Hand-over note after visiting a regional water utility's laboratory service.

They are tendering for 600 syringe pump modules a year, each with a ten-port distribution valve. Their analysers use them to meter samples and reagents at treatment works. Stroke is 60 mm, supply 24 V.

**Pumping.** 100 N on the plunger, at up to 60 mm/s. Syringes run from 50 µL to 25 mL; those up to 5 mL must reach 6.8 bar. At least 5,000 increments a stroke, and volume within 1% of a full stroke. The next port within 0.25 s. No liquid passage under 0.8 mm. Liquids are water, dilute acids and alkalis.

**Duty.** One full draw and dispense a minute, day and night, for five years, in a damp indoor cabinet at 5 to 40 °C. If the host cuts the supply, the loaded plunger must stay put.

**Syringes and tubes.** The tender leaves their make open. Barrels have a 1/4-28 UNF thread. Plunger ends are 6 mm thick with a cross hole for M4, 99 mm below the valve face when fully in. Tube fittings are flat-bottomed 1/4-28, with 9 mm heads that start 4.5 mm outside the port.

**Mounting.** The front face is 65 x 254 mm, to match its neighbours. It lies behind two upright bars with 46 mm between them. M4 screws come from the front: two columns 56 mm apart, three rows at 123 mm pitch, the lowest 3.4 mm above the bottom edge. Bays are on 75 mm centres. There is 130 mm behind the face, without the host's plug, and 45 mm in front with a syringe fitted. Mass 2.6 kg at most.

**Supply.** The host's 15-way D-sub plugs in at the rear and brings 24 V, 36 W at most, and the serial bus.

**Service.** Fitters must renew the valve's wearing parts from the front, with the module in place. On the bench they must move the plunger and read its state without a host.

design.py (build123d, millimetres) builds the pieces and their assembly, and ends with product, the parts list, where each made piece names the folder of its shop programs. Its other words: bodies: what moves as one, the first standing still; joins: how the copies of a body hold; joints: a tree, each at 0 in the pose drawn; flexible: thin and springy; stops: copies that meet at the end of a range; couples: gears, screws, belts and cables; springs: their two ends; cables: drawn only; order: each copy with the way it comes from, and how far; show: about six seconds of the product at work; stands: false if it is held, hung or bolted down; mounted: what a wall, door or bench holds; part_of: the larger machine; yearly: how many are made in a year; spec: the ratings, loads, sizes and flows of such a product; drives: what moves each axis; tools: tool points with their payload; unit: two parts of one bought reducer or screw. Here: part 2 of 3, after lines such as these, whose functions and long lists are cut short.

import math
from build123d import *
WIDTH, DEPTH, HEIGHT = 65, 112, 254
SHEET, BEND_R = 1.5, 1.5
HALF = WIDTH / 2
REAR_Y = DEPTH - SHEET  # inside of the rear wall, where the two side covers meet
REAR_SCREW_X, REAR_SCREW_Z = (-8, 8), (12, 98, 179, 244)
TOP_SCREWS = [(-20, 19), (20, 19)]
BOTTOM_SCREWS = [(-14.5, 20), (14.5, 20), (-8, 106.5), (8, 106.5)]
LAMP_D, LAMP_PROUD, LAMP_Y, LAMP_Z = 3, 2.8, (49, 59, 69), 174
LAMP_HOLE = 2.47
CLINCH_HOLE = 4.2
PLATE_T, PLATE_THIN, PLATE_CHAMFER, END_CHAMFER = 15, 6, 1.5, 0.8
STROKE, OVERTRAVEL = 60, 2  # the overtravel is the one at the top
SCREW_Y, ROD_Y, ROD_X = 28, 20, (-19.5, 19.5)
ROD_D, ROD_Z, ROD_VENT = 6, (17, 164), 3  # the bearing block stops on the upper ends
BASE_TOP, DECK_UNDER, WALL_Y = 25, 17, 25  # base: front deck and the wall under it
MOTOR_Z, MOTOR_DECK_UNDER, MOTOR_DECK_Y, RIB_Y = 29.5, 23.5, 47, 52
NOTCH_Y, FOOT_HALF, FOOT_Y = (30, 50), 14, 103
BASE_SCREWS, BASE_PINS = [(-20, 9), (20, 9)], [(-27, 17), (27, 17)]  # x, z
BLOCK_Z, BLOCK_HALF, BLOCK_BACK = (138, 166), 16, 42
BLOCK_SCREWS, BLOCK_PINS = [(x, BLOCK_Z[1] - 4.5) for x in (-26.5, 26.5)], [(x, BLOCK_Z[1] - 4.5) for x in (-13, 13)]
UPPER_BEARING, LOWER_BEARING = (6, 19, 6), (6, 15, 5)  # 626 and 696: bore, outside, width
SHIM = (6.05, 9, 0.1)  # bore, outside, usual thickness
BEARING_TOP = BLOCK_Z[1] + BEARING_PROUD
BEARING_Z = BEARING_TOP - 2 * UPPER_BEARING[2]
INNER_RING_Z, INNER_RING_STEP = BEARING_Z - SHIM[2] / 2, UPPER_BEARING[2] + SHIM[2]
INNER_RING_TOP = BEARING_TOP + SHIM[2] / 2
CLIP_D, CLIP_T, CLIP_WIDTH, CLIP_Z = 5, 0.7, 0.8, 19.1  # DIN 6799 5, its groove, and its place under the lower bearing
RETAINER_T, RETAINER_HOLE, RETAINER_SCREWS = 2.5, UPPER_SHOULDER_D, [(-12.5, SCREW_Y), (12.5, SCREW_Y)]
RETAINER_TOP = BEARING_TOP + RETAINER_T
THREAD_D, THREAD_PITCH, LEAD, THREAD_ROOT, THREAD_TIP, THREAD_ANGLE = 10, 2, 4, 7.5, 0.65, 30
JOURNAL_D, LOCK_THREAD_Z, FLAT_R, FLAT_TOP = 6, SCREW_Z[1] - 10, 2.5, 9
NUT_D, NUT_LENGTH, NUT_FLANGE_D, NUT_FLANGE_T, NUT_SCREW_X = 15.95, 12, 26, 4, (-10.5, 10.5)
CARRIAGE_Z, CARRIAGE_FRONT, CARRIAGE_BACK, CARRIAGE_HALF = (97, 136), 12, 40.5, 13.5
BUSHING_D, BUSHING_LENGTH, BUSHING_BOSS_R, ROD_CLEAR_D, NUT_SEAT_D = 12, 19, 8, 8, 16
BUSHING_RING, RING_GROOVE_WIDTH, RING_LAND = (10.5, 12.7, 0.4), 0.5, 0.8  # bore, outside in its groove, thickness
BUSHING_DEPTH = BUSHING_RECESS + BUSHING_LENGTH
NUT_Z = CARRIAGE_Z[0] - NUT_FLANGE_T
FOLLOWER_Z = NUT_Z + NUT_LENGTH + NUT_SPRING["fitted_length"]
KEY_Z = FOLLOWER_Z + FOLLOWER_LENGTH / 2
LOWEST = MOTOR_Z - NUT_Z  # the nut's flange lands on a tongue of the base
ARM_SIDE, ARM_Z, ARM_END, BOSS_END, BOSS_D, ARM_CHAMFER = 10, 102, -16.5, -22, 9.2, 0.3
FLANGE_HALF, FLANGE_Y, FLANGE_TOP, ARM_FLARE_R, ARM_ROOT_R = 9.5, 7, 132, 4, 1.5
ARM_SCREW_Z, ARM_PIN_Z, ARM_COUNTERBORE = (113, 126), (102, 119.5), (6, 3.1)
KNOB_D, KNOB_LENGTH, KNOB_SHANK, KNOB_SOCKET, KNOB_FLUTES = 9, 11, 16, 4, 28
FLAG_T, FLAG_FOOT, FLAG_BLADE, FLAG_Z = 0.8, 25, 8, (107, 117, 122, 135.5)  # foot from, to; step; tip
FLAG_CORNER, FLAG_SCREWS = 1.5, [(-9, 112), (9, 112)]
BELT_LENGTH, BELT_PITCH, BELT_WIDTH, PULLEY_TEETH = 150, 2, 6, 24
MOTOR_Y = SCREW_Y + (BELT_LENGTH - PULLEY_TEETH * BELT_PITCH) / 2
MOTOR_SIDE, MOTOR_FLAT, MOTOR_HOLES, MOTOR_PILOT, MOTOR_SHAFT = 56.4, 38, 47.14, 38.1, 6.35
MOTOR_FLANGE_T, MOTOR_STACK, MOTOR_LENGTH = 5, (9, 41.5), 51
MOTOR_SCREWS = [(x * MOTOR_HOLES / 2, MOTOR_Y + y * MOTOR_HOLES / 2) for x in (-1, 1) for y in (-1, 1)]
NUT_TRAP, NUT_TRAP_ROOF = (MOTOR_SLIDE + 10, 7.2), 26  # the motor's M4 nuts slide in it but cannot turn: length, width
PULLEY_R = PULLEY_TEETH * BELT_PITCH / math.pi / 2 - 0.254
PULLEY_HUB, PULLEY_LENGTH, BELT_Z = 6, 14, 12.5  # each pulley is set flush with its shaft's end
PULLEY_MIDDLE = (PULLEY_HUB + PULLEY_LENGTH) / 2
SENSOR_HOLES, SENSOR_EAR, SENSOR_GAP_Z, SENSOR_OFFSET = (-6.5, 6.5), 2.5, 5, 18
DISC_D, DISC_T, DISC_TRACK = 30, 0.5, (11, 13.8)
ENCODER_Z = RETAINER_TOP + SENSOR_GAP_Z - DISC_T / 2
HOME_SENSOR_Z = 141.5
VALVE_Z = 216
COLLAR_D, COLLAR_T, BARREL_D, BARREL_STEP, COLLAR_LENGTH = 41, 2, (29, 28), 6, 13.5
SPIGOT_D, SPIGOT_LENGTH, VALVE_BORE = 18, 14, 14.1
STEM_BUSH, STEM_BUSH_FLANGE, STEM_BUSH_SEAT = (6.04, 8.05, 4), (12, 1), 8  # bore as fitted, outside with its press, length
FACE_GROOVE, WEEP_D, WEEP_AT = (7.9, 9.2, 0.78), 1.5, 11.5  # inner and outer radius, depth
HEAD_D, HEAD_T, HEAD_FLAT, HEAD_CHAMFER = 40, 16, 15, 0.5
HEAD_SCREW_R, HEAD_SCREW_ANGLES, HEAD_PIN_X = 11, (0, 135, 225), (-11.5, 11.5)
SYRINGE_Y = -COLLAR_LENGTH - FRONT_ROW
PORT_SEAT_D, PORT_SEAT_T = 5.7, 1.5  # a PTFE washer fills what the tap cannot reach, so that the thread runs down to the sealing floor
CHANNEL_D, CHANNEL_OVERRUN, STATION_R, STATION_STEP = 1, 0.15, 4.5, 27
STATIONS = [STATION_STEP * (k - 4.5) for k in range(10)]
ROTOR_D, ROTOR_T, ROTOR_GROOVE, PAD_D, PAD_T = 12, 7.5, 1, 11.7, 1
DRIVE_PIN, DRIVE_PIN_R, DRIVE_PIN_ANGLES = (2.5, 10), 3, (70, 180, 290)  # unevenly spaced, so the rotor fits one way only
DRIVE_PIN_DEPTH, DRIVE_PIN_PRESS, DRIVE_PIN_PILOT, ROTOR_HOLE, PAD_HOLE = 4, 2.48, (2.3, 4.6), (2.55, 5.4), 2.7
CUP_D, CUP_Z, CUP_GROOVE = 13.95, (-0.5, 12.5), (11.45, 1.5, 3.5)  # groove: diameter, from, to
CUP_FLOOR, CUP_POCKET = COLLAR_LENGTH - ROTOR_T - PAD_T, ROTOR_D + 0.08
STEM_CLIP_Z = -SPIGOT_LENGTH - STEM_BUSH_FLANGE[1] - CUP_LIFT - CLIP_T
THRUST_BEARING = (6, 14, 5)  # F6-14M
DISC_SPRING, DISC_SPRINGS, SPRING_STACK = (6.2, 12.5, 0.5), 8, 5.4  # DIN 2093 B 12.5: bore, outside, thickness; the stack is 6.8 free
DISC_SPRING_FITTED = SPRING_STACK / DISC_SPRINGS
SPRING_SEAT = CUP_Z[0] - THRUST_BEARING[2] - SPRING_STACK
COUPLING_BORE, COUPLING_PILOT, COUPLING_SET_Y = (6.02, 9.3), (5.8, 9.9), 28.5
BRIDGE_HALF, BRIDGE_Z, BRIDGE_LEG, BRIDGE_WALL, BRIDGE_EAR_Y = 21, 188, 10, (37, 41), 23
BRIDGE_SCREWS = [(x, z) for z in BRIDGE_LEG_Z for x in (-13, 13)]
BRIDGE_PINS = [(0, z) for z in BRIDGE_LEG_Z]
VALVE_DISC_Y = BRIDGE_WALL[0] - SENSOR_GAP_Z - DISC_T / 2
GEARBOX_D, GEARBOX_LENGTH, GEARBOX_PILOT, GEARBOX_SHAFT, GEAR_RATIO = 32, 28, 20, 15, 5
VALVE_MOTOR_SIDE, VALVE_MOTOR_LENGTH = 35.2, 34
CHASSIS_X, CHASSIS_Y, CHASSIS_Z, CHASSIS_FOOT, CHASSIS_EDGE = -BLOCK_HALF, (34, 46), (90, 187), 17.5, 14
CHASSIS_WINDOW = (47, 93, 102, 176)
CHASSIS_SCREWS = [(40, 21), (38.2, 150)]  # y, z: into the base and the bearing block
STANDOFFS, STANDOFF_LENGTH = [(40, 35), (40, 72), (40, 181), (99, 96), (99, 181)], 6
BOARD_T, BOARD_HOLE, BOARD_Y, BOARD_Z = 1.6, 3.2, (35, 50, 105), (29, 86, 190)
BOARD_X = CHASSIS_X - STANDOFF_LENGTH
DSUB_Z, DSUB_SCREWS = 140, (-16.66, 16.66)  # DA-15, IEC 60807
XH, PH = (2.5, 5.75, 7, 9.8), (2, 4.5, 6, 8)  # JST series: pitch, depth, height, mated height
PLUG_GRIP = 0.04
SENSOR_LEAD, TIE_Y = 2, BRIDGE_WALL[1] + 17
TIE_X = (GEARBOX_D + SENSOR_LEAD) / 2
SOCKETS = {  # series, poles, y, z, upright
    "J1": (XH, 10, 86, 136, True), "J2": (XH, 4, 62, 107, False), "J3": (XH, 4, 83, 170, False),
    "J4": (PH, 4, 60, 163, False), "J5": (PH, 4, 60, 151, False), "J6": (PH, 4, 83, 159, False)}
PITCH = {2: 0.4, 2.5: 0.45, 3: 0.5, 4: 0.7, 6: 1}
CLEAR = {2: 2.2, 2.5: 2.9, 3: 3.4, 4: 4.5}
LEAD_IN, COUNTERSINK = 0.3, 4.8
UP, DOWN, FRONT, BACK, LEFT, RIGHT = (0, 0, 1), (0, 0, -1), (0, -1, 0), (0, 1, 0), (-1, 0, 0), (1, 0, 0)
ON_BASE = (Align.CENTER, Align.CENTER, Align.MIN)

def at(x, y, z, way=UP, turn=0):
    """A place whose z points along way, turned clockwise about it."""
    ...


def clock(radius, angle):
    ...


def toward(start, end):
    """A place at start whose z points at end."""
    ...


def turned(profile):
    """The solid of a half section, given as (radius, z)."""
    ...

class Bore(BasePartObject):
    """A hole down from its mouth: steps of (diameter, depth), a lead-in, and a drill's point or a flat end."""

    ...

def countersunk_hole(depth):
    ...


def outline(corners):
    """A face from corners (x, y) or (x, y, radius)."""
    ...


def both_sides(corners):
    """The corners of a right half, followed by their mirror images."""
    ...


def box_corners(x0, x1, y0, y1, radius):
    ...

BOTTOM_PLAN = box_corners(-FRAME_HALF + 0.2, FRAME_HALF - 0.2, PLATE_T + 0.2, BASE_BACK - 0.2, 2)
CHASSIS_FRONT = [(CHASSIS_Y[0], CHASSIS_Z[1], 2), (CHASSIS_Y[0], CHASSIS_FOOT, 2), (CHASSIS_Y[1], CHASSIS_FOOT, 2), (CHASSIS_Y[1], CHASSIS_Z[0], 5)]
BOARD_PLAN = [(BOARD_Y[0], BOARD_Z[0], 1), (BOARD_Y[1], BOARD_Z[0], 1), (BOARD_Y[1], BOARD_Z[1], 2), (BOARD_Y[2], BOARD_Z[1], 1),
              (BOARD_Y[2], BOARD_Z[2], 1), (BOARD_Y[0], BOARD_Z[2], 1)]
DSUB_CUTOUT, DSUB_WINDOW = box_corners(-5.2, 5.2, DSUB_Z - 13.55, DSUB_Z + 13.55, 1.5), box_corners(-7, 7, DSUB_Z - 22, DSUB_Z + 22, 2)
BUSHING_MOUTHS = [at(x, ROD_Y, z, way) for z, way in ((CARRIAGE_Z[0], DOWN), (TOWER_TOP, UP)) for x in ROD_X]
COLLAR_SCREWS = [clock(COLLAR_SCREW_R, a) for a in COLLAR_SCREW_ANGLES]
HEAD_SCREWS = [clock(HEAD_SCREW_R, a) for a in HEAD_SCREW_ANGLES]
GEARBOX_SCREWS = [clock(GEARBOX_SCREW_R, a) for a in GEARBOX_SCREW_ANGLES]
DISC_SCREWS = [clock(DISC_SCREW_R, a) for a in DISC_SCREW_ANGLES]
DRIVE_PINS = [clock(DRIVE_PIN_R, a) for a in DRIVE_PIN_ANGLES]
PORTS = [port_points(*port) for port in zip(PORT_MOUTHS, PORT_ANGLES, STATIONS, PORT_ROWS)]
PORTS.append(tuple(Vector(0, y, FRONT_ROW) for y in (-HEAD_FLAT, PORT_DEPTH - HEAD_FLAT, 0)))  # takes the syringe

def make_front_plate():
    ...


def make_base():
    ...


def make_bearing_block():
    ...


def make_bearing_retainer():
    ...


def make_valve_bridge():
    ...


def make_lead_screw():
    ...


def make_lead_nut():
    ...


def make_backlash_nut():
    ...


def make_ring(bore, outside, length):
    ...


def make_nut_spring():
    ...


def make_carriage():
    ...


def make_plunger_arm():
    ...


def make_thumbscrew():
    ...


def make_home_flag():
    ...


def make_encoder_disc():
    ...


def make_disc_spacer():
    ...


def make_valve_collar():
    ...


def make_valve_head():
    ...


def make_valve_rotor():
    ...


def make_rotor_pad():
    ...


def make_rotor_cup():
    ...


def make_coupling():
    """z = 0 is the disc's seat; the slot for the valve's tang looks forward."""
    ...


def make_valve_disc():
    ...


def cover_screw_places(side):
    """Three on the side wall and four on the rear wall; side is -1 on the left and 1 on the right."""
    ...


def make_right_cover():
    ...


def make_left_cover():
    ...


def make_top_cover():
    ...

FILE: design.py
def make_bottom_cover():
    with BuildPart() as cover:
        extrude(outline(BOTTOM_PLAN), SHEET)
        with Locations(*[at(x, y, 0, DOWN) for x, y in BOTTOM_SCREWS]):
            countersunk_hole(SHEET)
    return cover.part


def make_chassis():
    outer, inner_y = CHASSIS_X - SHEET, REAR_Y - SHEET
    with BuildPart() as chassis:
        extrude(Plane.YZ.offset(outer) * outline(CHASSIS_FRONT + [(FOOT_Y, CHASSIS_Z[0]), (FOOT_Y, CHASSIS_Z[1])]), SHEET)
        extrude(Plane.XY.offset(CHASSIS_Z[0]) * outline([(outer, FOOT_Y), (outer, REAR_Y, SHEET + BEND_R), (CHASSIS_EDGE, REAR_Y), (CHASSIS_EDGE, inner_y),
                                                         (CHASSIS_X, inner_y, BEND_R), (CHASSIS_X, FOOT_Y)]), CHASSIS_Z[1] - CHASSIS_Z[0])
        extrude(Plane.YZ.offset(outer) * outline(box_corners(*CHASSIS_WINDOW, 3)), SHEET, mode=Mode.SUBTRACT)
        with Locations(*[at(CHASSIS_X, y, z, RIGHT) for y, z in CHASSIS_SCREWS]):
            Hole(CLEAR[3] / 2, SHEET)
        with Locations(*[at(CHASSIS_X, y, z, RIGHT) for y, z in STANDOFFS], *[at(x, REAR_Y, z, BACK) for x in REAR_SCREW_X for z in REAR_SCREW_Z[1:3]]):
            Hole(CLINCH_HOLE / 2, SHEET)
        with BuildSketch(Plane.XZ.offset(-REAR_Y)):
            add(outline(DSUB_CUTOUT))
            with Locations(*[(0, DSUB_Z + z) for z in DSUB_SCREWS]):
                Circle(BOARD_HOLE / 2)
        extrude(amount=SHEET, mode=Mode.SUBTRACT)
    return chassis.part


def make_control_board():
    """Seen from its parts' side, which looks at the left cover: its x is the pump's -y, its y the pump's z."""
    with BuildPart() as board:
        extrude(outline([(-y, z, r) for y, z, r in BOARD_PLAN]), BOARD_T)
        with Locations(*[(-y, z) for y, z in STANDOFFS]):
            Hole(BOARD_HOLE / 2)
    return board.part


# ---------------------------------------------------------------- Bought parts
def make_screw(size, length, head, key=0):
    """head: its half section from the shank outward and up; key: across the socket's flats, or 0 for a cross recess."""
    top = head[-1][1]
    with BuildPart() as screw:
        add(turned([(0, -length), (size * 0.38, -length), (size / 2, size * 0.12 - length), *head, (0, top)]))
        with BuildSketch(Plane.XY.offset(top)):
            if key:
                RegularPolygon(key / 2, 6, major_radius=False)
            else:
                Rectangle(size, size / 4)
                Rectangle(size / 4, size)
        extrude(amount=-size * (0.55 if key else 0.36), mode=Mode.SUBTRACT)
    return screw.part


def make_cap_screw(size, length):
    r, key = {2: (1.9, 1.5), 2.5: (2.25, 2), 3: (2.75, 2.5), 4: (3.5, 3)}[size]
    return make_screw(size, length, [(size / 2, 0), (r, 0), (r, 0.9 * size), (0.9 * r, size)], key)


def make_pan_screw():
    return make_screw(3, 6, [(1.5, 0), (2.8, 0), (2.8, 1.1), (2.4, 1.9), (1.6, 2.4)])


def make_countersunk_screw(length):
    return make_screw(2.5, length, [(1.25, -1.15), (2.35, -0.05), (2.35, 0)])


def make_set_screw(length):
    return make_screw(3, length, [(1.5, 0)], 1.5)


def make_pin(d, length):
    with BuildPart() as pin:
        Cylinder(d / 2, length, align=ON_BASE)
        chamfer(pin.edges().filter_by(GeomType.CIRCLE), min(LEAD_IN, d / 10))
    return pin.part


def make_motor_nut():
    """Its flats look along x."""
    with BuildPart() as nut:
        with BuildSketch():
            RegularPolygon(3.5, 6, major_radius=False, rotation=30)
        extrude(amount=3.2)
        Hole(2)
    return nut.part


def make_valve_spring():
    """One disc spring, pressed to its fitted height; it stands on its outer rim."""
    bore, outside, t = DISC_SPRING
    with BuildPart() as spring:
        add(turned([(bore / 2, DISC_SPRING_FITTED - t), (outside / 2, 0), (outside / 2, t), (bore / 2, DISC_SPRING_FITTED)]))
    return spring.part


def make_stem_bush():
    """z = 0 is the face of its flange that lies on the collar."""
    (bore, outside, length), (flange_d, flange_t) = STEM_BUSH, STEM_BUSH_FLANGE
    with BuildPart() as bush:
        Cylinder(outside / 2, length - flange_t, align=ON_BASE)
        chamfer(bush.edges().filter_by(GeomType.CIRCLE).sort_by(Axis.Z)[-1], LEAD_IN)
        with Locations((0, 0, -flange_t)):
            Cylinder(flange_d / 2, flange_t, align=ON_BASE)
        Hole(bore / 2)
    return bush.part


def make_bushing_ring():
    with BuildPart() as ring:
        add(make_ring(*BUSHING_RING))
        Box(BUSHING_D, 1, 2, align=(Align.MIN, Align.CENTER, Align.CENTER), mode=Mode.SUBTRACT)
    return ring.part


def make_lock_nut():
    with BuildPart() as nut:
        with BuildSketch():
            RegularPolygon(5, 6, major_radius=False)
        extrude(amount=5.2)
        add(turned([(0, 5.2), (4.7, 5.2), (4, 7), (0, 7)]))
        Hole(3)
    return nut.part


def make_jack_screw():
    with BuildPart() as screw:
        with BuildSketch():
            RegularPolygon(2.5, 6, major_radius=False)
        extrude(amount=5)
        Cylinder(1.5, 5.5, align=(Align.CENTER, Align.CENTER, Align.MAX))
        with Locations((0, 0, 5)):
            Hole(1.5, 4)
    return screw.part


def make_clinch_nut():
    with BuildPart() as nut:
        add(turned([(1.25, -0.9), (CLINCH_HOLE / 2, -0.9), (CLINCH_HOLE / 2, 0), (3.15, 0), (3.15, 1.5), (1.25, 1.5)]))
    return nut.part


def make_e_clip():
    """It opens toward +x."""
    with BuildPart() as clip:
        add(make_ring(CLIP_D, 11, CLIP_T))
        Box(11, 4.11, 2, align=(Align.MIN, Align.CENTER, Align.CENTER), mode=Mode.SUBTRACT)
    return clip.part


def make_cable_tie():
    """Round the gearbox and the valve sensor's lead."""
    with BuildPart() as tie:
        with BuildSketch():
            for wall, mode in ((1, Mode.ADD), (0, Mode.SUBTRACT)):
                Circle(GEARBOX_D / 2 + wall, mode=mode)
                with Locations((TIE_X - 0.1, 0)):
                    Circle(SENSOR_LEAD / 2 + 0.15 + wall, mode=mode)
        extrude(amount=1.25, both=True)
        with Locations((0, GEARBOX_D / 2 + 2.2, 0)):
            Box(4.5, 3.6, 4.5)
    return tie.part


def make_o_ring(bore, cord):
    with BuildPart() as ring:
        Torus((bore + cord) / 2, cord / 2)
    return ring.part


def make_thrust_race():
    """The housing washer with the cage and its row of balls."""
    bore, outside, height = THRUST_BEARING
    with BuildPart() as race:
        add(make_ring(bore + 0.2, outside, 1.4))
        with Locations((0, 0, height / 2)):
            Torus((bore + outside) / 4, 1.13)
        with Locations((0, 0, height / 2 - 0.3)):
            add(make_ring(bore + 0.6, outside - 0.6, 0.6))
    return race.part


def make_pulley(bore, flange):
    """flange: the thickness of its two flanges, or 0 for none."""
    with BuildPart() as pulley:
        Cylinder(7, PULLEY_HUB, align=ON_BASE)
        with BuildSketch(Plane.XY.offset(PULLEY_HUB)):
            Circle(PULLEY_R)
            with PolarLocations(PULLEY_R - 0.2, PULLEY_TEETH):
                Circle(0.56, mode=Mode.SUBTRACT)
        extrude(amount=PULLEY_LENGTH - PULLEY_HUB)
        if flange:
            with Locations((0, 0, PULLEY_HUB), (0, 0, PULLEY_LENGTH - flange)):
                Cylinder(9.5, flange, align=ON_BASE)
        Hole(bore / 2)
        with Locations(at(8, 0, PULLEY_HUB / 2, RIGHT)):
            Hole(1.5, 8)
    return pulley.part


def make_belt():
    with BuildPart() as belt:
        with BuildSketch():
            SlotCenterToCenter(MOTOR_Y - SCREW_Y, 2 * PULLEY_R + 1.6, rotation=90)
            SlotCenterToCenter(MOTOR_Y - SCREW_Y, 2 * PULLEY_R, rotation=90, mode=Mode.SUBTRACT)
        extrude(amount=BELT_WIDTH / 2, both=True)
    return belt.part


def motor_section(behind, length):
    """The body of the plunger motor, its corners cut back for the screws."""
    a, b = MOTOR_FLAT / 2, MOTOR_SIDE / 2
    corners = both_sides([(a, -b), (a, -a, 4), (b, -a), (b, a), (a, a, 4), (a, b)])
    return extrude(Plane.XY.offset(-behind) * outline(corners), -length)


def make_motor_flange():
    with BuildPart() as flange:
        extrude(outline(box_corners(*(-MOTOR_SIDE / 2, MOTOR_SIDE / 2) * 2, 4.5)), -MOTOR_FLANGE_T)
        motor_section(0, MOTOR_STACK[0])
        Cylinder(MOTOR_PILOT / 2, 1.6, align=ON_BASE)
        Hole(MOTOR_SHAFT / 2 + 0.03)
        with GridLocations(MOTOR_HOLES, MOTOR_HOLES, 2, 2):
            Hole(2.6)
    return flange.part


def make_motor_stator():
    with BuildPart() as stator:
        motor_section(MOTOR_STACK[0], MOTOR_STACK[1] - MOTOR_STACK[0])
        Hole(18, MOTOR_LENGTH)
    return stator.part


def make_motor_cap():
    with BuildPart() as cap:
        motor_section(MOTOR_STACK[1], MOTOR_LENGTH - MOTOR_STACK[1])
        Hole(MOTOR_SHAFT / 2 + 0.03, MOTOR_LENGTH - 2)
        with Locations((12, 21, -MOTOR_LENGTH - 1)):  # lead outlet
            Box(9, 6, 2)
    return cap.part


def make_motor_rotor():
    shaft, front, rear = MOTOR_SHAFT / 2, -MOTOR_STACK[0], -MOTOR_STACK[1]
    with BuildPart() as rotor:
        add(turned([(0, 21), (shaft - 0.4, 21), (shaft, 20.6), (shaft, front - 0.05), (6, front - 0.05), (6, front - 1), (17.7, front - 1), (17.7, rear + 1),
                    (6, rear + 1), (6, rear + 0.05), (shaft, rear + 0.05), (shaft, 3 - MOTOR_LENGTH), (0, 3 - MOTOR_LENGTH)]))
        with Locations((shaft - 0.5, 0, 6)):
            Box(2, MOTOR_SHAFT, 16, align=(Align.MIN, Align.CENTER, Align.MIN), mode=Mode.SUBTRACT)
    return rotor.part


def make_gearbox_case():
    with BuildPart() as case:
        add(turned([(3.03, 2), (GEARBOX_PILOT / 2, 2), (GEARBOX_PILOT / 2, 0), (GEARBOX_D / 2, 0), (GEARBOX_D / 2, -GEARBOX_LENGTH), (2.53, -GEARBOX_LENGTH),
                    (2.53, -24), (12.5, -24), (12.5, -9), (3.03, -9)]))
        with Locations(*GEARBOX_SCREWS):
            Bore((3, 6), lead_in=0)
    return case.part


def make_gearbox_output():
    with BuildPart() as output:
        add(turned([(0, GEARBOX_SHAFT), (2.7, GEARBOX_SHAFT), (3, GEARBOX_SHAFT - 0.3), (3, -9.05), (12, -9.05), (12, -23.95), (4, -23.95), (4, -15), (0, -15)]))
        with Locations((0, FLAT_R, 5)):
            Box(6, 2, GEARBOX_SHAFT, align=(Align.CENTER, Align.MIN, Align.MIN), mode=Mode.SUBTRACT)
    return output.part


def make_valve_motor_stator():
    with BuildPart() as stator:
        with BuildSketch() as section:
            Rectangle(VALVE_MOTOR_SIDE, VALVE_MOTOR_SIDE)
            chamfer(section.vertices(), 3.5)
        extrude(amount=-VALVE_MOTOR_LENGTH)
        add(turned([(0, 0), (2.53, 0), (2.53, -7), (10, -7), (10, -27), (2.53, -27), (2.53, -32), (0, -32)]), mode=Mode.SUBTRACT)
        with Locations((8, -VALVE_MOTOR_SIDE / 2 - 1, 5 - VALVE_MOTOR_LENGTH)):  # lead outlet
            Box(9, 2, 6)
    return stator.part


def make_valve_motor_rotor():
    """With the gearbox's sun pinion on its nose."""
    with BuildPart() as rotor:
        add(turned([(0, 12), (3.5, 12), (3.5, 5), (2.5, 5), (2.5, -7.05), (9.7, -7.05), (9.7, -26.95), (2.5, -26.95), (2.5, -31), (0, -31)]))
    return rotor.part


def make_fork_sensor():
    """The beam runs along z, 6 out from the screws; the lead leaves toward -y."""
    with BuildPart() as sensor:
        with BuildSketch():
            SlotCenterToCenter(2 * SENSOR_HOLES[1], 5)
        extrude(amount=SENSOR_EAR)
        with Locations((0, 3, 0)):
            Box(6, 12, 2 * SENSOR_GAP_Z, align=ON_BASE)
        with Locations((0, 7, SENSOR_GAP_Z)):
            Box(6, 10, 3, mode=Mode.SUBTRACT)
        with Locations(*[(x, 0) for x in SENSOR_HOLES]):
            Hole(1.35)
    return sensor.part


def make_light_pipe():
    """z = 0 is the cover's outer face; two barbs bite into its hole."""
    shank, barb = LAMP_HOLE / 2 - 0.04, LAMP_HOLE / 2 + 0.04
    barbs = [point for z in (-0.1, -0.8) for point in ((shank, z), (barb, z), (barb, z - 0.3), (shank, z - 0.6))]
    with BuildPart() as pipe:
        Cylinder(LAMP_D / 2, LAMP_PROUD, align=ON_BASE)
        fillet(pipe.edges().filter_by(GeomType.CIRCLE).sort_by(Axis.Z)[-1], 1.3)
        add(turned([(0, 0), (shank, 0), *barbs, (shank, -6), (0, -6)]))
    return pipe.part


def make_dsub():
    """DA-15 plug; z = 0 is the face of its flange."""
    with BuildPart() as plug:
        extrude(outline(box_corners(-6.25, 6.25, -19.55, 19.55, 1.5)), -1)
        extrude(outline(box_corners(-5.3, 5.3, -13.7, 13.7, 2)), -8)
        with Locations(*[(0, y, -2) for y in DSUB_SCREWS]):
            Cylinder(2.6, 4)
            Hole(1.5)
        extrude(outline([(-4.4, -13.1, 2.6), (4.4, -11.6, 2.6), (4.4, 11.6, 2.6), (-4.4, 13.1, 2.6)]), 6)
        extrude(outline([(-4, -12.6, 2.2), (4, -11.2, 2.2), (4, 11.2, 2.2), (-4, 12.6, 2.2)]), 6, mode=Mode.SUBTRACT)
        with Locations(*[(1.42 if k % 2 else -1.42, 1.37 * (k - 7)) for k in range(15)]):
            Cylinder(0.5, 5, align=ON_BASE)
    return plug.part


def make_socket(series, poles):
    pitch, depth, height, _ = series
    length = (poles + 1) * pitch
    with BuildPart() as socket:
        Box(length, depth, height, align=ON_BASE)
        with Locations((0, 0, 1.5)):
            Box(length - 1.4, depth - 1.4, height, align=ON_BASE, mode=Mode.SUBTRACT)
        with Locations((0, depth / 2, 3)):  # keyway
            Box(pitch, 2, height, align=ON_BASE, mode=Mode.SUBTRACT)
    return socket.part


def make_plug(series, poles):
    pitch, depth, height, mated = series
    length = (poles + 1) * pitch
    with BuildPart() as plug:
        with Locations((0, 0, 1.5)):
            Box(length - 1.4 + PLUG_GRIP, depth - 1.4 + PLUG_GRIP, mated - 1.5, align=ON_BASE)
        with Locations((0, 0, mated - 1)):
            Box(length, depth - 1.4, 1, align=ON_BASE)
        with Locations((0, depth / 2 - 0.5, 3.2)):  # key
            Box(pitch - 0.2, 1, mated - 3.2, align=ON_BASE)
    return plug.part


# ---------------------------------------------------------------- Places
SENSOR_PLACES = [at(0, BLOCK_BACK, HOME_SENSOR_Z, BACK), at(0, SCREW_Y + SENSOR_OFFSET, RETAINER_TOP, UP, 180),
                 at(SENSOR_OFFSET, BRIDGE_WALL[0], VALVE_Z, FRONT, -90)]
SOCKET_PLACES = {name: at(BOARD_X, y, z, RIGHT, 90 * upright) for name, (_, _, y, z, upright) in SOCKETS.items()}

MOTOR_PLACE, SCREW_PULLEY_PLACE = at(0, MOTOR_Y, MOTOR_Z, DOWN), at(0, SCREW_Y, BELT_Z - PULLEY_MIDDLE, UP, -90)
MOTOR_PULLEY_PLACE = at(0, MOTOR_Y, BELT_Z + PULLEY_MIDDLE, DOWN)
VALVE_MOTOR_Y = BRIDGE_WALL[1] + GEARBOX_LENGTH


def on_screw(z):
    return Location((0, SCREW_Y, z))


def on_valve(forward, x=0, y=0):
    return at(x, -forward, VALVE_Z + y, FRONT)


def on_rotor(forward):
    return at(0, -forward, VALVE_Z, FRONT, STATIONS[0])


if __name__ == "__main__":
    frame_screw, small_screw, m3_screw = make_cap_screw(4, 16), make_cap_screw(2.5, 6), make_cap_screw(3, 8)
    cover_screw, pan_screw, pulley_screw = make_countersunk_screw(5), make_pan_screw(), make_set_screw(4)
    dowel, short_dowel, sensor = make_pin(3, 10), make_pin(3, 6), make_fork_sensor()
    bushing = make_ring(ROD_D + 0.04, BUSHING_D, BUSHING_LENGTH)
    port_seat = make_ring(CHANNEL_D, PORT_SEAT_D, PORT_SEAT_T)
    motor_socket, motor_plug, sensor_socket, sensor_plug = make_socket(XH, 4), make_plug(XH, 4), make_socket(PH, 4), make_plug(PH, 4)
    assembly = Compound(children=[
        Location() * make_front_plate(),  # Front plate-1
        Location() * make_base(),  # Base-1
        Location() * make_bearing_block(),  # Bearing block-1
        Location() * make_valve_bridge(),  # Valve bridge-1
        *[at(x, WALL_Y, z, BACK) * frame_screw for x, z in BASE_SCREWS + BLOCK_SCREWS + BRIDGE_SCREWS],  # Frame screw
        *[at(x, PLATE_T + 5, z, FRONT) * dowel for x, z in BASE_PINS + BLOCK_PINS + BRIDGE_PINS],  # Dowel
        *[Location((x, ROD_Y, ROD_Z[0])) * make_pin(ROD_D, ROD_Z[1] - ROD_Z[0]) for x in ROD_X],  # Guide rod

        on_screw(0) * make_lead_screw(),  # Lead screw-1
        on_screw(BASE_TOP - LOWER_BEARING[2]) * make_ring(9.4, LOWER_BEARING[1], LOWER_BEARING[2]),  # Lower bearing outer ring-1
        on_screw(BASE_TOP - LOWER_BEARING[2]) * make_ring(LOWER_BEARING[0], 9.3, LOWER_BEARING[2]),  # Lower bearing inner ring-1
        on_screw(CLIP_Z + 0.05) * make_e_clip(),  # Bearing clip-1
        *[on_screw(BEARING_Z + k * UPPER_BEARING[2]) * make_ring(10.8, UPPER_BEARING[1], UPPER_BEARING[2]) for k in (0, 1)],  # Upper bearing outer ring
        *[on_screw(INNER_RING_Z + k * INNER_RING_STEP) * make_ring(UPPER_BEARING[0], 10.7, UPPER_BEARING[2]) for k in (0, 1)],  # Upper bearing inner ring
        on_screw(INNER_RING_Z + UPPER_BEARING[2]) * make_ring(*SHIM),  # Bearing shim-1
        Location((0, 0, BEARING_TOP)) * make_bearing_retainer(),  # Bearing retainer-1
        *[Location((x, y, RETAINER_TOP)) * make_cap_screw(2.5, 8) for x, y in RETAINER_SCREWS],  # Retainer screw
        on_screw(INNER_RING_TOP) * make_disc_spacer(),  # Disc spacer-1
        on_screw(ENCODER_Z) * make_encoder_disc(),  # Encoder disc-1
        on_screw(ENCODER_Z + DISC_T) * make_ring(6.4, 12, 1.6),  # Lock nut washer-1
        on_screw(ENCODER_Z + DISC_T + 1.6) * make_lock_nut(),  # Lock nut-1

        MOTOR_PLACE * make_motor_flange(),  # Plunger motor flange-1
        MOTOR_PLACE * make_motor_stator(),  # Plunger motor stator-1
        MOTOR_PLACE * make_motor_cap(),  # Plunger motor cap-1
        MOTOR_PLACE * make_motor_rotor(),  # Plunger motor rotor-1
        *[Location((x, y, MOTOR_Z + MOTOR_FLANGE_T)) * make_cap_screw(4, 12) for x, y in MOTOR_SCREWS],  # Motor screw
        *[at(x, y, NUT_TRAP_ROOF, DOWN) * make_motor_nut() for x, y in MOTOR_SCREWS],  # Motor nut
        MOTOR_PULLEY_PLACE * make_pulley(MOTOR_SHAFT, 0),  # Motor pulley-1
        SCREW_PULLEY_PLACE * make_pulley(JOURNAL_D, 0.5),  # Screw pulley-1
        MOTOR_PULLEY_PLACE * at(MOTOR_SHAFT / 2 + 3.5, 0, PULLEY_HUB / 2, RIGHT) * pulley_screw,  # Pulley set screw-1
        SCREW_PULLEY_PLACE * at(FLAT_R + 4, 0, PULLEY_HUB / 2, RIGHT) * pulley_screw,  # Pulley set screw-2
        Location((0, (SCREW_Y + MOTOR_Y) / 2, BELT_Z)) * make_belt(),  # Belt-1

        Location() * make_carriage(),  # Carriage-1
        *[mouth * Pos(0, 0, -BUSHING_DEPTH) * bushing for mouth in BUSHING_MOUTHS],  # Ball bushing
        *[mouth * Pos(0, 0, -RING_LAND - BUSHING_RING[2]) * make_bushing_ring() for mouth in BUSHING_MOUTHS],  # Bushing ring
        on_screw(NUT_Z) * make_lead_nut(),  # Lead nut-1
        *[at(x, SCREW_Y, NUT_Z, DOWN) * make_cap_screw(2.5, 10) for x in NUT_SCREW_X],  # Nut screw
        on_screw(NUT_Z + NUT_LENGTH) * make_nut_spring(),  # Nut spring-1
        on_screw(FOLLOWER_Z) * make_backlash_nut(),  # Backlash nut-1
        at(0, CARRIAGE_BACK, KEY_Z, FRONT) * short_dowel,  # Short dowel-1
        *[at(0, CARRIAGE_FRONT + 3.5, z, FRONT) * short_dowel for z in ARM_PIN_Z],  # Short dowel
        Location() * make_plunger_arm(),  # Plunger arm-1
        *[at(0, FLANGE_Y + ARM_COUNTERBORE[1], z, FRONT) * m3_screw for z in ARM_SCREW_Z],  # M3 screw
        at(0, BOSS_END, ARM_Z, FRONT, 90) * make_thumbscrew(),  # Thumbscrew-1
        Location() * make_home_flag(),  # Home flag-1
        *[at(x, CARRIAGE_BACK + FLAG_T, z, BACK) * small_screw for x, z in FLAG_SCREWS],  # Small screw

        SENSOR_PLACES[0] * sensor,  # Home sensor-1
        SENSOR_PLACES[1] * sensor,  # Encoder sensor-1
        SENSOR_PLACES[2] * sensor,  # Valve sensor-1
        *[place * Pos(x, 0, SENSOR_EAR) * small_screw for place in SENSOR_PLACES for x in SENSOR_HOLES],  # Small screw

        on_valve(-BRIDGE_WALL[1]) * make_gearbox_case(),  # Valve gearbox case-1
        on_rotor(-BRIDGE_WALL[1]) * make_gearbox_output(),  # Valve gearbox output-1
        on_valve(-VALVE_MOTOR_Y) * make_valve_motor_stator(),  # Valve motor stator-1
        on_valve(-VALVE_MOTOR_Y) * make_valve_motor_rotor(),  # Valve motor rotor-1
        *[on_valve(-BRIDGE_WALL[0], x, y) * m3_screw for x, y in GEARBOX_SCREWS],  # M3 screw
        on_valve(-TIE_Y) * make_cable_tie(),  # Cable tie-1
        on_rotor(-VALVE_DISC_Y) * make_coupling(),  # Coupling-1
        on_rotor(-COUPLING_SET_Y) * at(0, FLAT_R + 5, 0, BACK) * make_set_screw(5),  # Coupling set screw-1
        on_rotor(-VALVE_DISC_Y - DISC_T) * make_valve_disc(),  # Valve disc-1
        *[on_rotor(-VALVE_DISC_Y - DISC_T) * at(x, y, 0, DOWN) * make_cap_screw(2, 4) for x, y in DISC_SCREWS],  # Disc screw

        on_valve(0) * make_valve_collar(),  # Valve collar-1
        *[on_valve(COLLAR_T, x, y) * make_countersunk_screw(8) for x, y in COLLAR_SCREWS],  # Collar screw
        *[on_valve(COLLAR_LENGTH - 5, x) * dowel for x in HEAD_PIN_X],  # Dowel
        on_valve(-SPIGOT_LENGTH) * make_stem_bush(),  # Stem bush-1
        *[on_valve(SPRING_SEAT) * at(0, 0, (k + k % 2) * DISC_SPRING_FITTED, (UP, DOWN)[k % 2]) * make_valve_spring() for k in range(DISC_SPRINGS)],  # Valve spring
        on_valve(CUP_Z[0] - THRUST_BEARING[2]) * make_thrust_race(),  # Thrust bearing race-1
        on_valve(CUP_Z[0] - 1.35) * make_ring(*THRUST_BEARING[:2], 1.35),  # Thrust bearing washer-1
        on_rotor(0) * make_rotor_cup(),  # Rotor cup-1
        *[on_rotor(CUP_FLOOR - DRIVE_PIN_DEPTH) * Pos(x, y) * make_pin(*DRIVE_PIN) for x, y in DRIVE_PINS],  # Drive pin
        on_valve(STEM_CLIP_Z) * make_e_clip(),  # Stem clip-1
        on_valve(sum(CUP_GROOVE[1:]) / 2) * make_o_ring(11.5, 1.5),  # Cup O-ring-1
        on_rotor(CUP_FLOOR) * make_rotor_pad(),  # Rotor pad-1
        on_rotor(CUP_FLOOR + PAD_T) * make_valve_rotor(),  # Valve rotor-1
        on_valve(COLLAR_LENGTH - FACE_GROOVE[2] / 2) * make_o_ring(16, 1),  # Face O-ring-1
        on_valve(COLLAR_LENGTH) * make_valve_head(),  # Valve head-1
        *[on_valve(COLLAR_LENGTH) * toward(floor, mouth) * port_seat for mouth, floor, _ in PORTS],  # Port seat
        *[on_valve(COLLAR_LENGTH + HEAD_T, x, y) * make_ring(2.7, 6, 0.5) for x, y in HEAD_SCREWS],  # Head washer
        *[on_valve(COLLAR_LENGTH + HEAD_T + 0.5, x, y) * make_cap_screw(2.5, 25) for x, y in HEAD_SCREWS],  # Head screw

        Location() * make_chassis(),  # Chassis-1
        *[at(CHASSIS_X - SHEET, y, z, LEFT) * pan_screw for y, z in CHASSIS_SCREWS],  # Pan screw
        *[at(CHASSIS_X, y, z, LEFT) * make_ring(3, CLINCH_HOLE, STANDOFF_LENGTH) for y, z in STANDOFFS],  # Standoff
        *[at(x, REAR_Y - SHEET, z, FRONT) * make_clinch_nut() for z in REAR_SCREW_Z[1:] for x in REAR_SCREW_X],  # Clinch nut
        at(0, REAR_Y - SHEET, DSUB_Z, BACK) * make_dsub(),  # Host connector-1
        *[at(0, REAR_Y, DSUB_Z + z, BACK) * make_jack_screw() for z in DSUB_SCREWS],  # Jack screw
        at(BOARD_X, 0, 0, LEFT) * make_control_board(),  # Control board-1
        *[at(BOARD_X - BOARD_T, y, z, LEFT) * pan_screw for y, z in STANDOFFS],  # Pan screw
        SOCKET_PLACES["J1"] * make_socket(XH, 10),  # Host socket-1
        SOCKET_PLACES["J1"] * make_plug(XH, 10),  # Host plug-1
        *[SOCKET_PLACES[name] * motor_socket for name in ("J2", "J3")],  # Motor socket
        *[SOCKET_PLACES[name] * motor_plug for name in ("J2", "J3")],  # Motor plug
        *[SOCKET_PLACES[name] * sensor_socket for name in ("J4", "J5", "J6")],  # Sensor socket
        *[SOCKET_PLACES[name] * sensor_plug for name in ("J4", "J5", "J6")],  # Sensor plug

        Location() * make_left_cover(),  # Left cover-1
        Location() * make_right_cover(),  # Right cover-1
        Location() * make_top_cover(),  # Top cover-1
        Location() * make_bottom_cover(),  # Bottom cover-1
        *[at(-HALF, y, LAMP_Z, LEFT) * make_light_pipe() for y in LAMP_Y],  # Light pipe
        *[place * cover_screw for side in (-1, 1) for place in cover_screw_places(side)],  # Cover screw
        *[Location((x, y, HEIGHT)) * cover_screw for x, y in TOP_SCREWS],  # Cover screw
        *[at(x, y, 0, DOWN) * cover_screw for x, y in BOTTOM_SCREWS],  # Cover screw
    ])


# ---------------------------------------------------------------- Product
def made(name, material, finish, **more):
    return {name: {"folder": name.lower().replace(" ", "_"), "material": material, "finish": finish, **more}}


def copies(piece, first, last=None):
    """Piece-first to Piece-last, or the first so many."""
    return [f"{piece}-{k}" for k in (range(first, last + 1) if last else range(1, first + 1))]


def thread(size, start, end, male=False):
    return {"male": male, "d": size, "pitch": PITCH[size], "from": list(start), "to": list(end)}


def put(what, way=None, travel=20, **more):
    return {"put": [what] if isinstance(what, str) else what, **({"from": list(way), "travel": travel} if way else {}), **more}


def loom(d, socket, *way):
    """From a device, along points with their directions, into the plug on a socket."""
    series, _, y, z, _ = SOCKETS[socket]
    return {"d": d, "finish": "black rubber", "through": [["frame", list(p), list(v)] for p, v in (*way, ((BOARD_X + series[3], y, z), LEFT))]}


def slack_loop(y, z, r=7):
    """Enough lead to draw the plug."""
    return ((r, y + r, z), RIGHT), ((2 * r, y + 2 * r, z), BACK), ((r, y + 3 * r, z), LEFT)


def port_point(k):
    """Just inside a port's mouth."""
    mouth, floor, _ = PORTS[k]
    return list((on_valve(COLLAR_LENGTH) * Pos(mouth + (floor - mouth).normalized() * 2)).position)


def port_way(k):
    """Out of a port."""
    mouth, floor, _ = PORTS[k]
    return (on_valve(COLLAR_LENGTH) * toward(floor, mouth)).z_axis.direction


ALUMINIUM, SHEET_ALUMINIUM, STAINLESS, STAINLESS_SHEET = "aluminium 6061-T6", "aluminium 5052-H32", "stainless steel 303", "stainless steel 304"
DARK, COVER_COAT, STEEL = "#2c3548 anodised", "#222d42 paint", "stainless steel"
PLUNGER_MOTOR = "NEMA 23 stepper motor 57 x 51, 1.8 deg, 2 A, 4.3 mH, 1.0 N m, run at 24 V 1.5 A"
VALVE_MOTOR = "NEMA 14 stepper motor 24 V 0.8 A, 0.14 N m, with planetary gearbox 5:1"
THRUST = "thrust ball bearing F6-14M, stainless"
SET_SCREW_WAY = (clock(1, STATIONS[0])[0], 0, clock(1, STATIONS[0])[1])
PLUNGER_MOTOR_PARTS = [f"Plunger motor {part}-1" for part in ("flange", "stator", "cap", "rotor")]
VALVE_MOTOR_PARTS = ["Valve gearbox case-1", "Valve gearbox output-1", "Valve motor stator-1", "Valve motor rotor-1"]
BOARD_SOCKETS = ["Host socket-1", *copies("Motor socket", 2), *copies("Sensor socket", 3)]
BOARD_PLUGS = [name.replace("socket", "plug") for name in BOARD_SOCKETS]

product = {
    "name": "Syringe pump module with ten-port valve",
    "yearly": 600,
    "pieces": {
        **made("Front plate", ALUMINIUM, DARK),
        **made("Base", ALUMINIUM, DARK),
        **made("Bearing block", ALUMINIUM, DARK),
        **made("Valve bridge", ALUMINIUM, DARK),
        **made("Carriage", ALUMINIUM, DARK),
        **made("Plunger arm", ALUMINIUM, DARK),
        **made("Thumbscrew", STAINLESS, STEEL, threads=[thread(4, (0, 0, -1.6), (0, 0, -KNOB_SHANK), male=True)]),
        **made("Lead screw", STAINLESS, STEEL),
        **made("Lead nut", "phosphor bronze", "bronze"),
        **made("Backlash nut", "phosphor bronze", "bronze"),
        **made("Nut spring", "stainless spring steel 301", "steel"),
        **made("Bearing retainer", STAINLESS_SHEET, STEEL),
        **made("Disc spacer", STAINLESS, STEEL),
        **made("Encoder disc", STAINLESS_SHEET, STEEL),
        **made("Home flag", STAINLESS_SHEET, STEEL),
        **made("Coupling", "aluminium 7075-T6", "aluminium"),
        **made("Valve disc", STAINLESS_SHEET, STEEL),
        **made("Valve collar", ALUMINIUM, "#141a28 anodised"),
        **made("Rotor cup", "stainless steel 316", STEEL),
        **made("Rotor pad", "rubber EPDM", "black rubber"),
        **made("Valve rotor", "PTFE", "white plastic"),  # the bearing grade with 15 % polyimide
        **made("Valve head", "PPSU", "#f3e6c8 plastic"),  # unfilled, natural colour
        **made("Chassis", SHEET_ALUMINIUM, "aluminium"),
        **made("Left cover", SHEET_ALUMINIUM, COVER_COAT),
        **made("Right cover", SHEET_ALUMINIUM, COVER_COAT),
        **made("Top cover", SHEET_ALUMINIUM, COVER_COAT),
        **made("Bottom cover", SHEET_ALUMINIUM, COVER_COAT),
        **made("Control board", "FR4", "green plastic"),
        "Plunger motor flange": {"bought": PLUNGER_MOTOR, "material": "aluminium", "finish": "aluminium", "grams": 55},
        "Plunger motor stator": {"bought": PLUNGER_MOTOR, "material": "steel", "finish": "#2a3040 paint", "grams": 290},
        "Plunger motor cap": {"bought": PLUNGER_MOTOR, "material": "aluminium", "finish": "aluminium", "grams": 50},
        "Plunger motor rotor": {"bought": PLUNGER_MOTOR, "material": "steel", "finish": "steel", "grams": 165},
        "Valve gearbox case": {"bought": VALVE_MOTOR, "material": "steel", "finish": "steel", "grams": 70,
                               "threads": [thread(3, (x, y, 0), (x, y, -6)) for x, y in GEARBOX_SCREWS]},
        "Valve gearbox output": {"bought": VALVE_MOTOR, "material": "steel", "finish": "steel", "grams": 40},
        "Valve motor stator": {"bought": VALVE_MOTOR, "material": "steel", "finish": "black paint", "grams": 120},
        "Valve motor rotor": {"bought": VALVE_MOTOR, "material": "steel", "finish": "steel", "grams": 40},
        "Guide rod": {"bought": "hardened and ground linear shaft 6 h6 x 147, chromed", "material": "hardened shaft steel", "finish": "chrome", "grams": 33},
        "Ball bushing": {"bought": "linear ball bearing LM6UU", "material": "bearing steel 100Cr6", "finish": "steel", "grams": 8},
        "Bushing ring": {"bought": "internal spiral retaining ring for a 12 bore, 0.4 thick, 12.8 free", "material": "stainless spring steel 301", "finish": "steel",
                         "grams": 0.12, "flexible": True},
        "Bearing shim": {"bought": "shim ring 6 x 9 x 0.1, picked from 0.06 to 0.16 in steps of 0.01", "material": "spring steel", "finish": "steel", "grams": 0.03},
        "Valve spring": {"bought": "disc spring DIN 2093 B 12.5, stainless, 12.5 x 6.2 x 0.5, 0.85 free, 198 N at 0.675", "material": "stainless spring steel 301",
                         "finish": "steel", "grams": 0.36, "flexible": True},
        "Stem bush": {"bought": "flanged acetal plain bearing 6 x 8 x 4, flange 12 x 1", "material": "acetal (POM)", "finish": "white plastic", "grams": 0.2},
        "Stem clip": {"bought": "DIN6799 5", "finish": STEEL},
        "Port seat": {"bought": "PTFE washer for 1/4-28 flat-bottom ports, 5.7 x 1 x 1.5", "material": "PTFE", "finish": "white plastic", "grams": 0.08},
        "Bearing clip": {"bought": "DIN6799 5"},
        "Cable tie": {"bought": "cable tie 2.5 x 140", "material": "PA6", "finish": "black plastic", "grams": 0.3, "flexible": True},
        "Lower bearing outer ring": {"bought": "BEARING 696"},
        "Lower bearing inner ring": {"bought": "BEARING 696"},
        "Upper bearing outer ring": {"bought": "BEARING 626"},
        "Upper bearing inner ring": {"bought": "BEARING 626"},
        "Thrust bearing race": {"bought": THRUST, "material": "stainless steel 420", "finish": "steel", "grams": 2.2},
        "Thrust bearing washer": {"bought": THRUST, "material": "stainless steel 420", "finish": "steel", "grams": 1.3},
        "Motor pulley": {"bought": "GT2 timing pulley, 24 teeth, bore 6.35, without flanges", "material": "aluminium", "finish": "aluminium", "grams": 5,
                         "threads": [thread(3, (7, 0, PULLEY_HUB / 2), (MOTOR_SHAFT / 2, 0, PULLEY_HUB / 2))]},
        "Screw pulley": {"bought": "GT2 timing pulley, 24 teeth, bore 6", "material": "aluminium", "finish": "aluminium", "grams": 5,
                         "threads": [thread(3, (7, 0, PULLEY_HUB / 2), (JOURNAL_D / 2, 0, PULLEY_HUB / 2))]},
        "Belt": {"bought": "GT2 timing belt 150 x 6", "material": "rubber CR", "finish": "black rubber", "grams": 1.5},
        "Cup O-ring": {"bought": "ORING 11.5x1.5", "material": "rubber FKM"},
        "Face O-ring": {"bought": "ORING 16x1", "material": "rubber FKM"},
        "Home sensor": {"bought": "slotted optical sensor 5 V 20 mA, side mount, with lead", "material": "PC", "finish": "black plastic", "grams": 2},
        "Encoder sensor": {"bought": "two-channel slotted optical encoder sensor 5 V 20 mA, with lead", "material": "PC", "finish": "black plastic", "grams": 2},
        "Valve sensor": {"bought": "slotted optical sensor 5 V 20 mA, side mount, with lead", "material": "PC", "finish": "black plastic", "grams": 2},
        "Light pipe": {"bought": "press-fit light pipe 3 mm", "material": "PC", "finish": "clear", "grams": 0.1},
        "Host connector": {"bought": "D-sub plug DA-15, 5 A a pin, with M3 inserts", "material": "steel", "finish": "zinc steel", "grams": 9,
                           "threads": [thread(3, (0, y, 0), (0, y, -4)) for y in DSUB_SCREWS]},
        "Jack screw": {"bought": "D-sub hexagon jack screw M3", "material": "brass", "finish": "nickel", "grams": 0.9,
                       "threads": [thread(3, (0, 0, 0), (0, 0, -5.5), male=True)]},
        "Host socket": {"bought": "JST B10B-XH-A socket, 3 A", "material": "PA6", "finish": "white plastic", "grams": 0.9},
        "Host plug": {"bought": "JST XHP-10 plug, 3 A", "material": "PA6", "finish": "white plastic", "grams": 0.8},
        "Motor socket": {"bought": "JST B4B-XH-A socket, 3 A", "material": "PA6", "finish": "white plastic", "grams": 0.4},
        "Motor plug": {"bought": "JST XHP-4 plug, 3 A", "material": "PA6", "finish": "white plastic", "grams": 0.4},
        "Sensor socket": {"bought": "JST B4B-PH-K socket, 2 A", "material": "PA6", "finish": "white plastic", "grams": 0.2},
        "Sensor plug": {"bought": "JST PHR-4 plug, 2 A", "material": "PA6", "finish": "white plastic", "grams": 0.2},
        "Cover screw": {"bought": "countersunk cross-recess screw DIN 965 M2.5x5", "material": STAINLESS_SHEET, "finish": STEEL, "grams": 0.3,
                        "threads": [thread(2.5, (0, 0, -1.15), (0, 0, -5), male=True)]},
        "Collar screw": {"bought": "countersunk cross-recess screw DIN 965 M2.5x8", "material": STAINLESS_SHEET, "finish": "blackened steel", "grams": 0.4,
                         "threads": [thread(2.5, (0, 0, -1.15), (0, 0, -8), male=True)]},
        "Frame screw": {"bought": "ISO4762 M4x16", "finish": STEEL},
        "Motor screw": {"bought": "ISO4762 M4x12", "finish": STEEL},
        "Motor nut": {"bought": "ISO4032 M4", "finish": STEEL},
        "M3 screw": {"bought": "ISO4762 M3x8", "finish": STEEL},
        "Head screw": {"bought": "ISO4762 M2.5x25", "finish": STEEL},
        "Head washer": {"bought": "ISO7089 M2.5", "finish": STEEL},
        "Nut screw": {"bought": "ISO4762 M2.5x10", "finish": STEEL},
        "Retainer screw": {"bought": "ISO4762 M2.5x8", "finish": STEEL},
        "Small screw": {"bought": "ISO4762 M2.5x6", "finish": STEEL},
        "Disc screw": {"bought": "ISO4762 M2x4", "finish": STEEL},
        "Pan screw": {"bought": "ISO7045 M3x6", "finish": STEEL},
        "Pulley set screw": {"bought": "ISO4026 M3x4", "finish": STEEL},
        "Coupling set screw": {"bought": "ISO4026 M3x5", "finish": STEEL},
        "Lock nut": {"bought": "ISO7040 M6"},
        "Lock nut washer": {"bought": "ISO7089 M6"},
        "Dowel": {"bought": "ISO2338 3x10", "finish": STEEL},
        "Short dowel": {"bought": "ISO2338 3x6", "finish": STEEL},
        "Drive pin": {"bought": "ISO2338 2.5x10", "finish": STEEL},
        "Standoff": {"bought": "STANDOFF M3x6"},
        "Clinch nut": {"bought": "CLINCH M2.5"},
    },
    "bodies": {
        "frame": ["Front plate-1"],
        "carriage": ["Carriage-1", *copies("Ball bushing", 4), *copies("Bushing ring", 4), "Lead nut-1", *copies("Nut screw", 2), "Nut spring-1", "Backlash nut-1",
                     *copies("Short dowel", 3), "Plunger arm-1", *copies("M3 screw", 2), "Thumbscrew-1", "Home flag-1", *copies("Small screw", 2)],
        "screw": ["Lead screw-1", "Lower bearing inner ring-1", "Bearing clip-1", *copies("Upper bearing inner ring", 2), "Bearing shim-1", "Disc spacer-1", "Encoder disc-1",
                  "Lock nut washer-1", "Lock nut-1", "Screw pulley-1", "Pulley set screw-2"],
        "plunger rotor": ["Plunger motor rotor-1", "Motor pulley-1", "Pulley set screw-1"],
        "valve stem": ["Valve gearbox output-1", "Coupling-1", "Coupling set screw-1", "Valve disc-1", *copies("Disc screw", 3), "Rotor cup-1", "Cup O-ring-1",
                       *copies("Drive pin", len(DRIVE_PINS)), "Stem clip-1", "Thrust bearing washer-1", "Rotor pad-1", "Valve rotor-1"],
        "valve motor rotor": ["Valve motor rotor-1"],
    },
    # The set screws and the screws of motors, retainer, nut, arm, flag and valve disc get threadlocker, which is not listed
    "joins": [
        *[[dowel, owner, "press"] for k, owner in enumerate(("Base-1", "Bearing block-1", "Valve bridge-1", "Valve collar-1")) for dowel in copies("Dowel", 2 * k + 1, 2 * k + 2)],
        *[[name, "Carriage-1", "press"] for name in copies("Short dowel", 3)],
        *[[name, "Carriage-1", "glue"] for name in copies("Ball bushing", 4)],  # retaining compound
        *[[name, "Carriage-1", "snap"] for name in copies("Bushing ring", 4)],
        *[[name, "Base-1", "press"] for name in copies("Guide rod", 2)],
        *[[name, "Rotor cup-1", "press"] for name in copies("Drive pin", len(DRIVE_PINS))],
        ["Stem bush-1", "Valve collar-1", "press"],
        *[[name, "Valve head-1", "press"] for name in copies("Port seat", len(PORTS))],
        ["Bearing clip-1", "Lead screw-1", "snap"],
        ["Stem clip-1", "Rotor cup-1", "snap"],
        ["Cable tie-1", "Valve gearbox case-1", "tie"],
        *[[name, "Chassis-1", "press"] for name in copies("Standoff", 5) + copies("Clinch nut", 4)],  # self-clinching
        *[[name, "Top cover-1", "press"] for name in copies("Clinch nut", 5, 6)],  # self-clinching
        *[[name, "Left cover-1", "press"] for name in copies("Light pipe", 3)],
        *[[name, "Control board-1", "solder"] for name in BOARD_SOCKETS],
        *[[plug, socket, "press"] for plug, socket in zip(BOARD_PLUGS, BOARD_SOCKETS)],  # held by their contacts and lock ramps
    ],
    "joints": [
        {"name": "plunger", "type": "slide", "on": "frame", "moves": "carriage", "at": [0, ROD_Y, ARM_Z], "axis": UP, "range": [LOWEST, OVERTRAVEL]},
        {"name": "lead screw", "type": "hinge", "on": "frame", "moves": "screw", "at": [0, SCREW_Y, BEARING_Z], "axis": UP},
        {"name": "plunger motor", "type": "hinge", "on": "frame", "moves": "plunger rotor", "at": [0, MOTOR_Y, MOTOR_Z], "axis": UP},
        {"name": "valve", "type": "hinge", "on": "frame", "moves": "valve stem", "at": [0, 0, VALVE_Z], "axis": BACK},
        {"name": "valve motor", "type": "hinge", "on": "frame", "moves": "valve motor rotor", "at": [0, VALVE_MOTOR_Y, VALVE_Z], "axis": BACK},
    ],
    "stops": [{"joint": "plunger", "at": OVERTRAVEL, "between": ["Carriage-1", "Bearing block-1"]},
              {"joint": "plunger", "at": LOWEST, "between": ["Lead nut-1", "Base-1"]}],
    "springs": [{"copy": "Nut spring-1", "from": ["carriage", [0, SCREW_Y, NUT_Z + NUT_LENGTH]], "to": ["carriage", [0, SCREW_Y, FOLLOWER_Z]]}],
    "couples": [
        {"follows": "lead screw", "drive": "plunger", "ratio": -360 / LEAD, "starts": 2, "between": ["Lead screw-1", "Lead nut-1"]},
        {"follows": "plunger motor", "drive": "lead screw", "between": ["Motor pulley-1", "Screw pulley-1"], "belt": "Belt-1"},
        {"follows": "valve motor", "drive": "valve", "ratio": GEAR_RATIO, "between": ["Valve motor rotor-1", "Valve gearbox output-1"], "unit": True},
    ],
    # Plunger: at 1.5 A, 0.33 N m at 900 rpm and 0.5 N m when slow, through the belt at 95 % and the greased 4 mm lead at 52 %,
    #          less 65 N for the nuts' preload and the carriage; a half step is 0.01 mm. Unpowered, the preload's drag holds it.
    #          The controller lowers the current for slow moves, small syringes, homing and rest: 0.8 A stalls at 140 N.
    # Valve: 0.1 N m running and 0.14 N m holding, through 5:1 at 90 %; one port is 75 full steps.
    #        The controller turns it at 180 deg/s, and at 600 deg/s across the gap from port 10 to port 1.
    "drives": [
        {"joint": "plunger", "by": ["Plunger motor stator-1", "Plunger motor rotor-1"], "rated": 120, "peak": 320, "speed": 60},
        {"joint": "valve", "by": ["Valve motor stator-1", "Valve motor rotor-1"], "rated": 0.45, "peak": 0.6, "speed": 180},
    ],
    "tools": [{"on": "Thumbscrew-1", "at": [0, SYRINGE_Y, ARM_Z], "payload_kg": 10}],

    # Rails:   24 V, 1.5 A peak, from the host through the D-sub, J1, a 2 A fuse and past a surge diode; the host's emergency stop cuts it.
    #          5 V, 0.3 A, from the step-down converter, for the sensors; 3.3 V, 0.15 A, from a regulator, for the controller and the buses.
    # Motors:  plunger, to 1.5 A a phase, driver U2, socket J2; valve, to 0.8 A a phase, driver U3, socket J3; the controller sets both currents.
    # Sensors: screw encoder J4, plunger home J5, valve position J6, each to inputs of the controller. There is no brake and no fan.
    "cables": [
        loom(3.5, "J1", ((0, REAR_Y - SHEET - 8, DSUB_Z), FRONT), ((0, 74, DSUB_Z), FRONT), ((12, 62, 137), RIGHT), ((24, 74, 135), BACK), ((12, 86, 135), LEFT)),
        loom(3, "J2", ((12, MOTOR_Y - 21, MOTOR_Z + MOTOR_LENGTH + 2), UP)),
        loom(3, "J3", ((8, VALVE_MOTOR_Y + VALVE_MOTOR_LENGTH - 5, VALVE_Z - VALVE_MOTOR_SIDE / 2 - 2), DOWN)),
        loom(SENSOR_LEAD, "J4", ((0, SCREW_Y + SENSOR_OFFSET + 3, ENCODER_Z), BACK), *slack_loop(SCREW_Y + SENSOR_OFFSET + 3, ENCODER_Z)),
        loom(SENSOR_LEAD, "J5", ((0, BLOCK_BACK + SENSOR_GAP_Z, HOME_SENSOR_Z + 3), UP), ((0, 54, 151.5), BACK), *slack_loop(54, 151.5)),
        loom(SENSOR_LEAD, "J6", ((SENSOR_OFFSET + 3, VALVE_DISC_Y, VALVE_Z), RIGHT), ((28, BRIDGE_WALL[0] + 2, VALVE_Z), BACK), ((TIE_X, TIE_Y - 1, VALVE_Z), BACK),
             ((TIE_X, TIE_Y + 1, VALVE_Z), BACK), ((TIE_X, TIE_Y + 8, VALVE_Z - 7), DOWN), ((TIE_X, TIE_Y + 8, 194), DOWN), ((16, 83, 170), DOWN), ((5, 83, 159), LEFT)),
    ],
    "order": [
        # The lead nut is screwed up against the spring until that has its fitted length; only then do the nuts go into the carriage.
        {"group": "screw", "steps": [
            put("Lead screw-1"), put("Backlash nut-1", DOWN, 128, lead=LEAD, at=[0, SCREW_Y, 0]), put("Nut spring-1", DOWN, 120),
            put("Lead nut-1", DOWN, 108, lead=LEAD, at=[0, SCREW_Y, 0])]},
        {"group": "carriage", "steps": [
            put("Carriage-1"), put("Short dowel-1", BACK), put(copies("Short dowel", 2, 3), FRONT), put("@screw", DOWN, 95), put(copies("Nut screw", 2), DOWN),
            put("Plunger arm-1", FRONT), put(copies("M3 screw", 2), FRONT), put("Home flag-1", BACK), put(copies("Small screw", 2), BACK),
            put(["Lower bearing outer ring-1", "Lower bearing inner ring-1"], DOWN, 25), put("Bearing clip-1", LEFT, 10),
            put(copies("Ball bushing", 2), DOWN, 25), put(copies("Bushing ring", 2), DOWN, 5),
            put(copies("Ball bushing", 3, 4), UP, 25), put(copies("Bushing ring", 3, 4), UP, 5)]},
        {"group": "block", "steps": [put("Bearing block-1"), put(copies("Dowel", 3, 4), FRONT)]},
        {"group": "belt", "steps": [put("Screw pulley-1"), put("Belt-1", in_place="wound")]},
        {"group": "valve drive", "steps": [
            put("Valve bridge-1"), put(copies("Dowel", 5, 6), FRONT), put(VALVE_MOTOR_PARTS, BACK), put(copies("M3 screw", 3, 6), FRONT),
            {"group": "coupling", "steps": [put("Coupling-1"), put("Valve disc-1", BACK), put(copies("Disc screw", 3), BACK)]},
            put("@coupling", FRONT, 25), put("Coupling set screw-1", SET_SCREW_WAY), put("Valve sensor-1", RIGHT), put(copies("Small screw", 7, 8), FRONT),
            put("Cable tie-1", in_place="tied")]},
        {"group": "chassis", "steps": [
            put("Chassis-1"), put(copies("Standoff", 5), RIGHT, 10), put(copies("Clinch nut", 4), FRONT, 5), put("Host connector-1", FRONT, 10), put(copies("Jack screw", 2), BACK)]},
        {"group": "board", "steps": [put("Control board-1"), put(BOARD_SOCKETS, RIGHT)]},
        # The cup stands stem up to take its bearing and its disc springs, which face each way in turn.
        {"group": "cup", "steps": [
            put("Rotor cup-1"), put(copies("Drive pin", len(DRIVE_PINS)), FRONT), put("Cup O-ring-1", BACK, 30),
            put(["Thrust bearing race-1", "Thrust bearing washer-1"], BACK, 30), *[put(name, BACK, 25) for name in reversed(copies("Valve spring", DISC_SPRINGS))]]},
        {"group": "collar", "steps": [put("Valve collar-1"), put(copies("Dowel", 7, 8), FRONT), put("Stem bush-1", BACK, 10)]},
        # The collar is pressed down over it and the stem is clipped, so the tang goes into the coupling without the springs' force.
        {"group": "valve body", "steps": [put("@cup"), put("@collar", BACK, 45), put("Stem clip-1", LEFT, 12)]},
        {"group": "head", "steps": [put("Valve head-1"), *[put(name, port_way(k), 10) for k, name in enumerate(copies("Port seat", len(PORTS)))]]},
        {"group": "top", "steps": [put("Top cover-1"), put(copies("Clinch nut", 5, 6), FRONT, 5)]},
        {"group": "left", "steps": [put("Left cover-1"), put(copies("Light pipe", 3), LEFT, 10)]},
        put("Base-1"), put(copies("Dowel", 2), FRONT),
        # The bushings, held in by their rings, find their line on the rods; their slow compound cures with the frame screwed up and the carriage at the bottom.
        put(copies("Guide rod", 2), UP), put("@carriage", UP, 165),
        put("@block", UP, 50), put("Front plate-1", FRONT, 45), put(copies("Frame screw", 4), BACK),
        put(["Upper bearing outer ring-1", "Upper bearing inner ring-1"], UP, 35), put("Bearing shim-1", UP, 30),
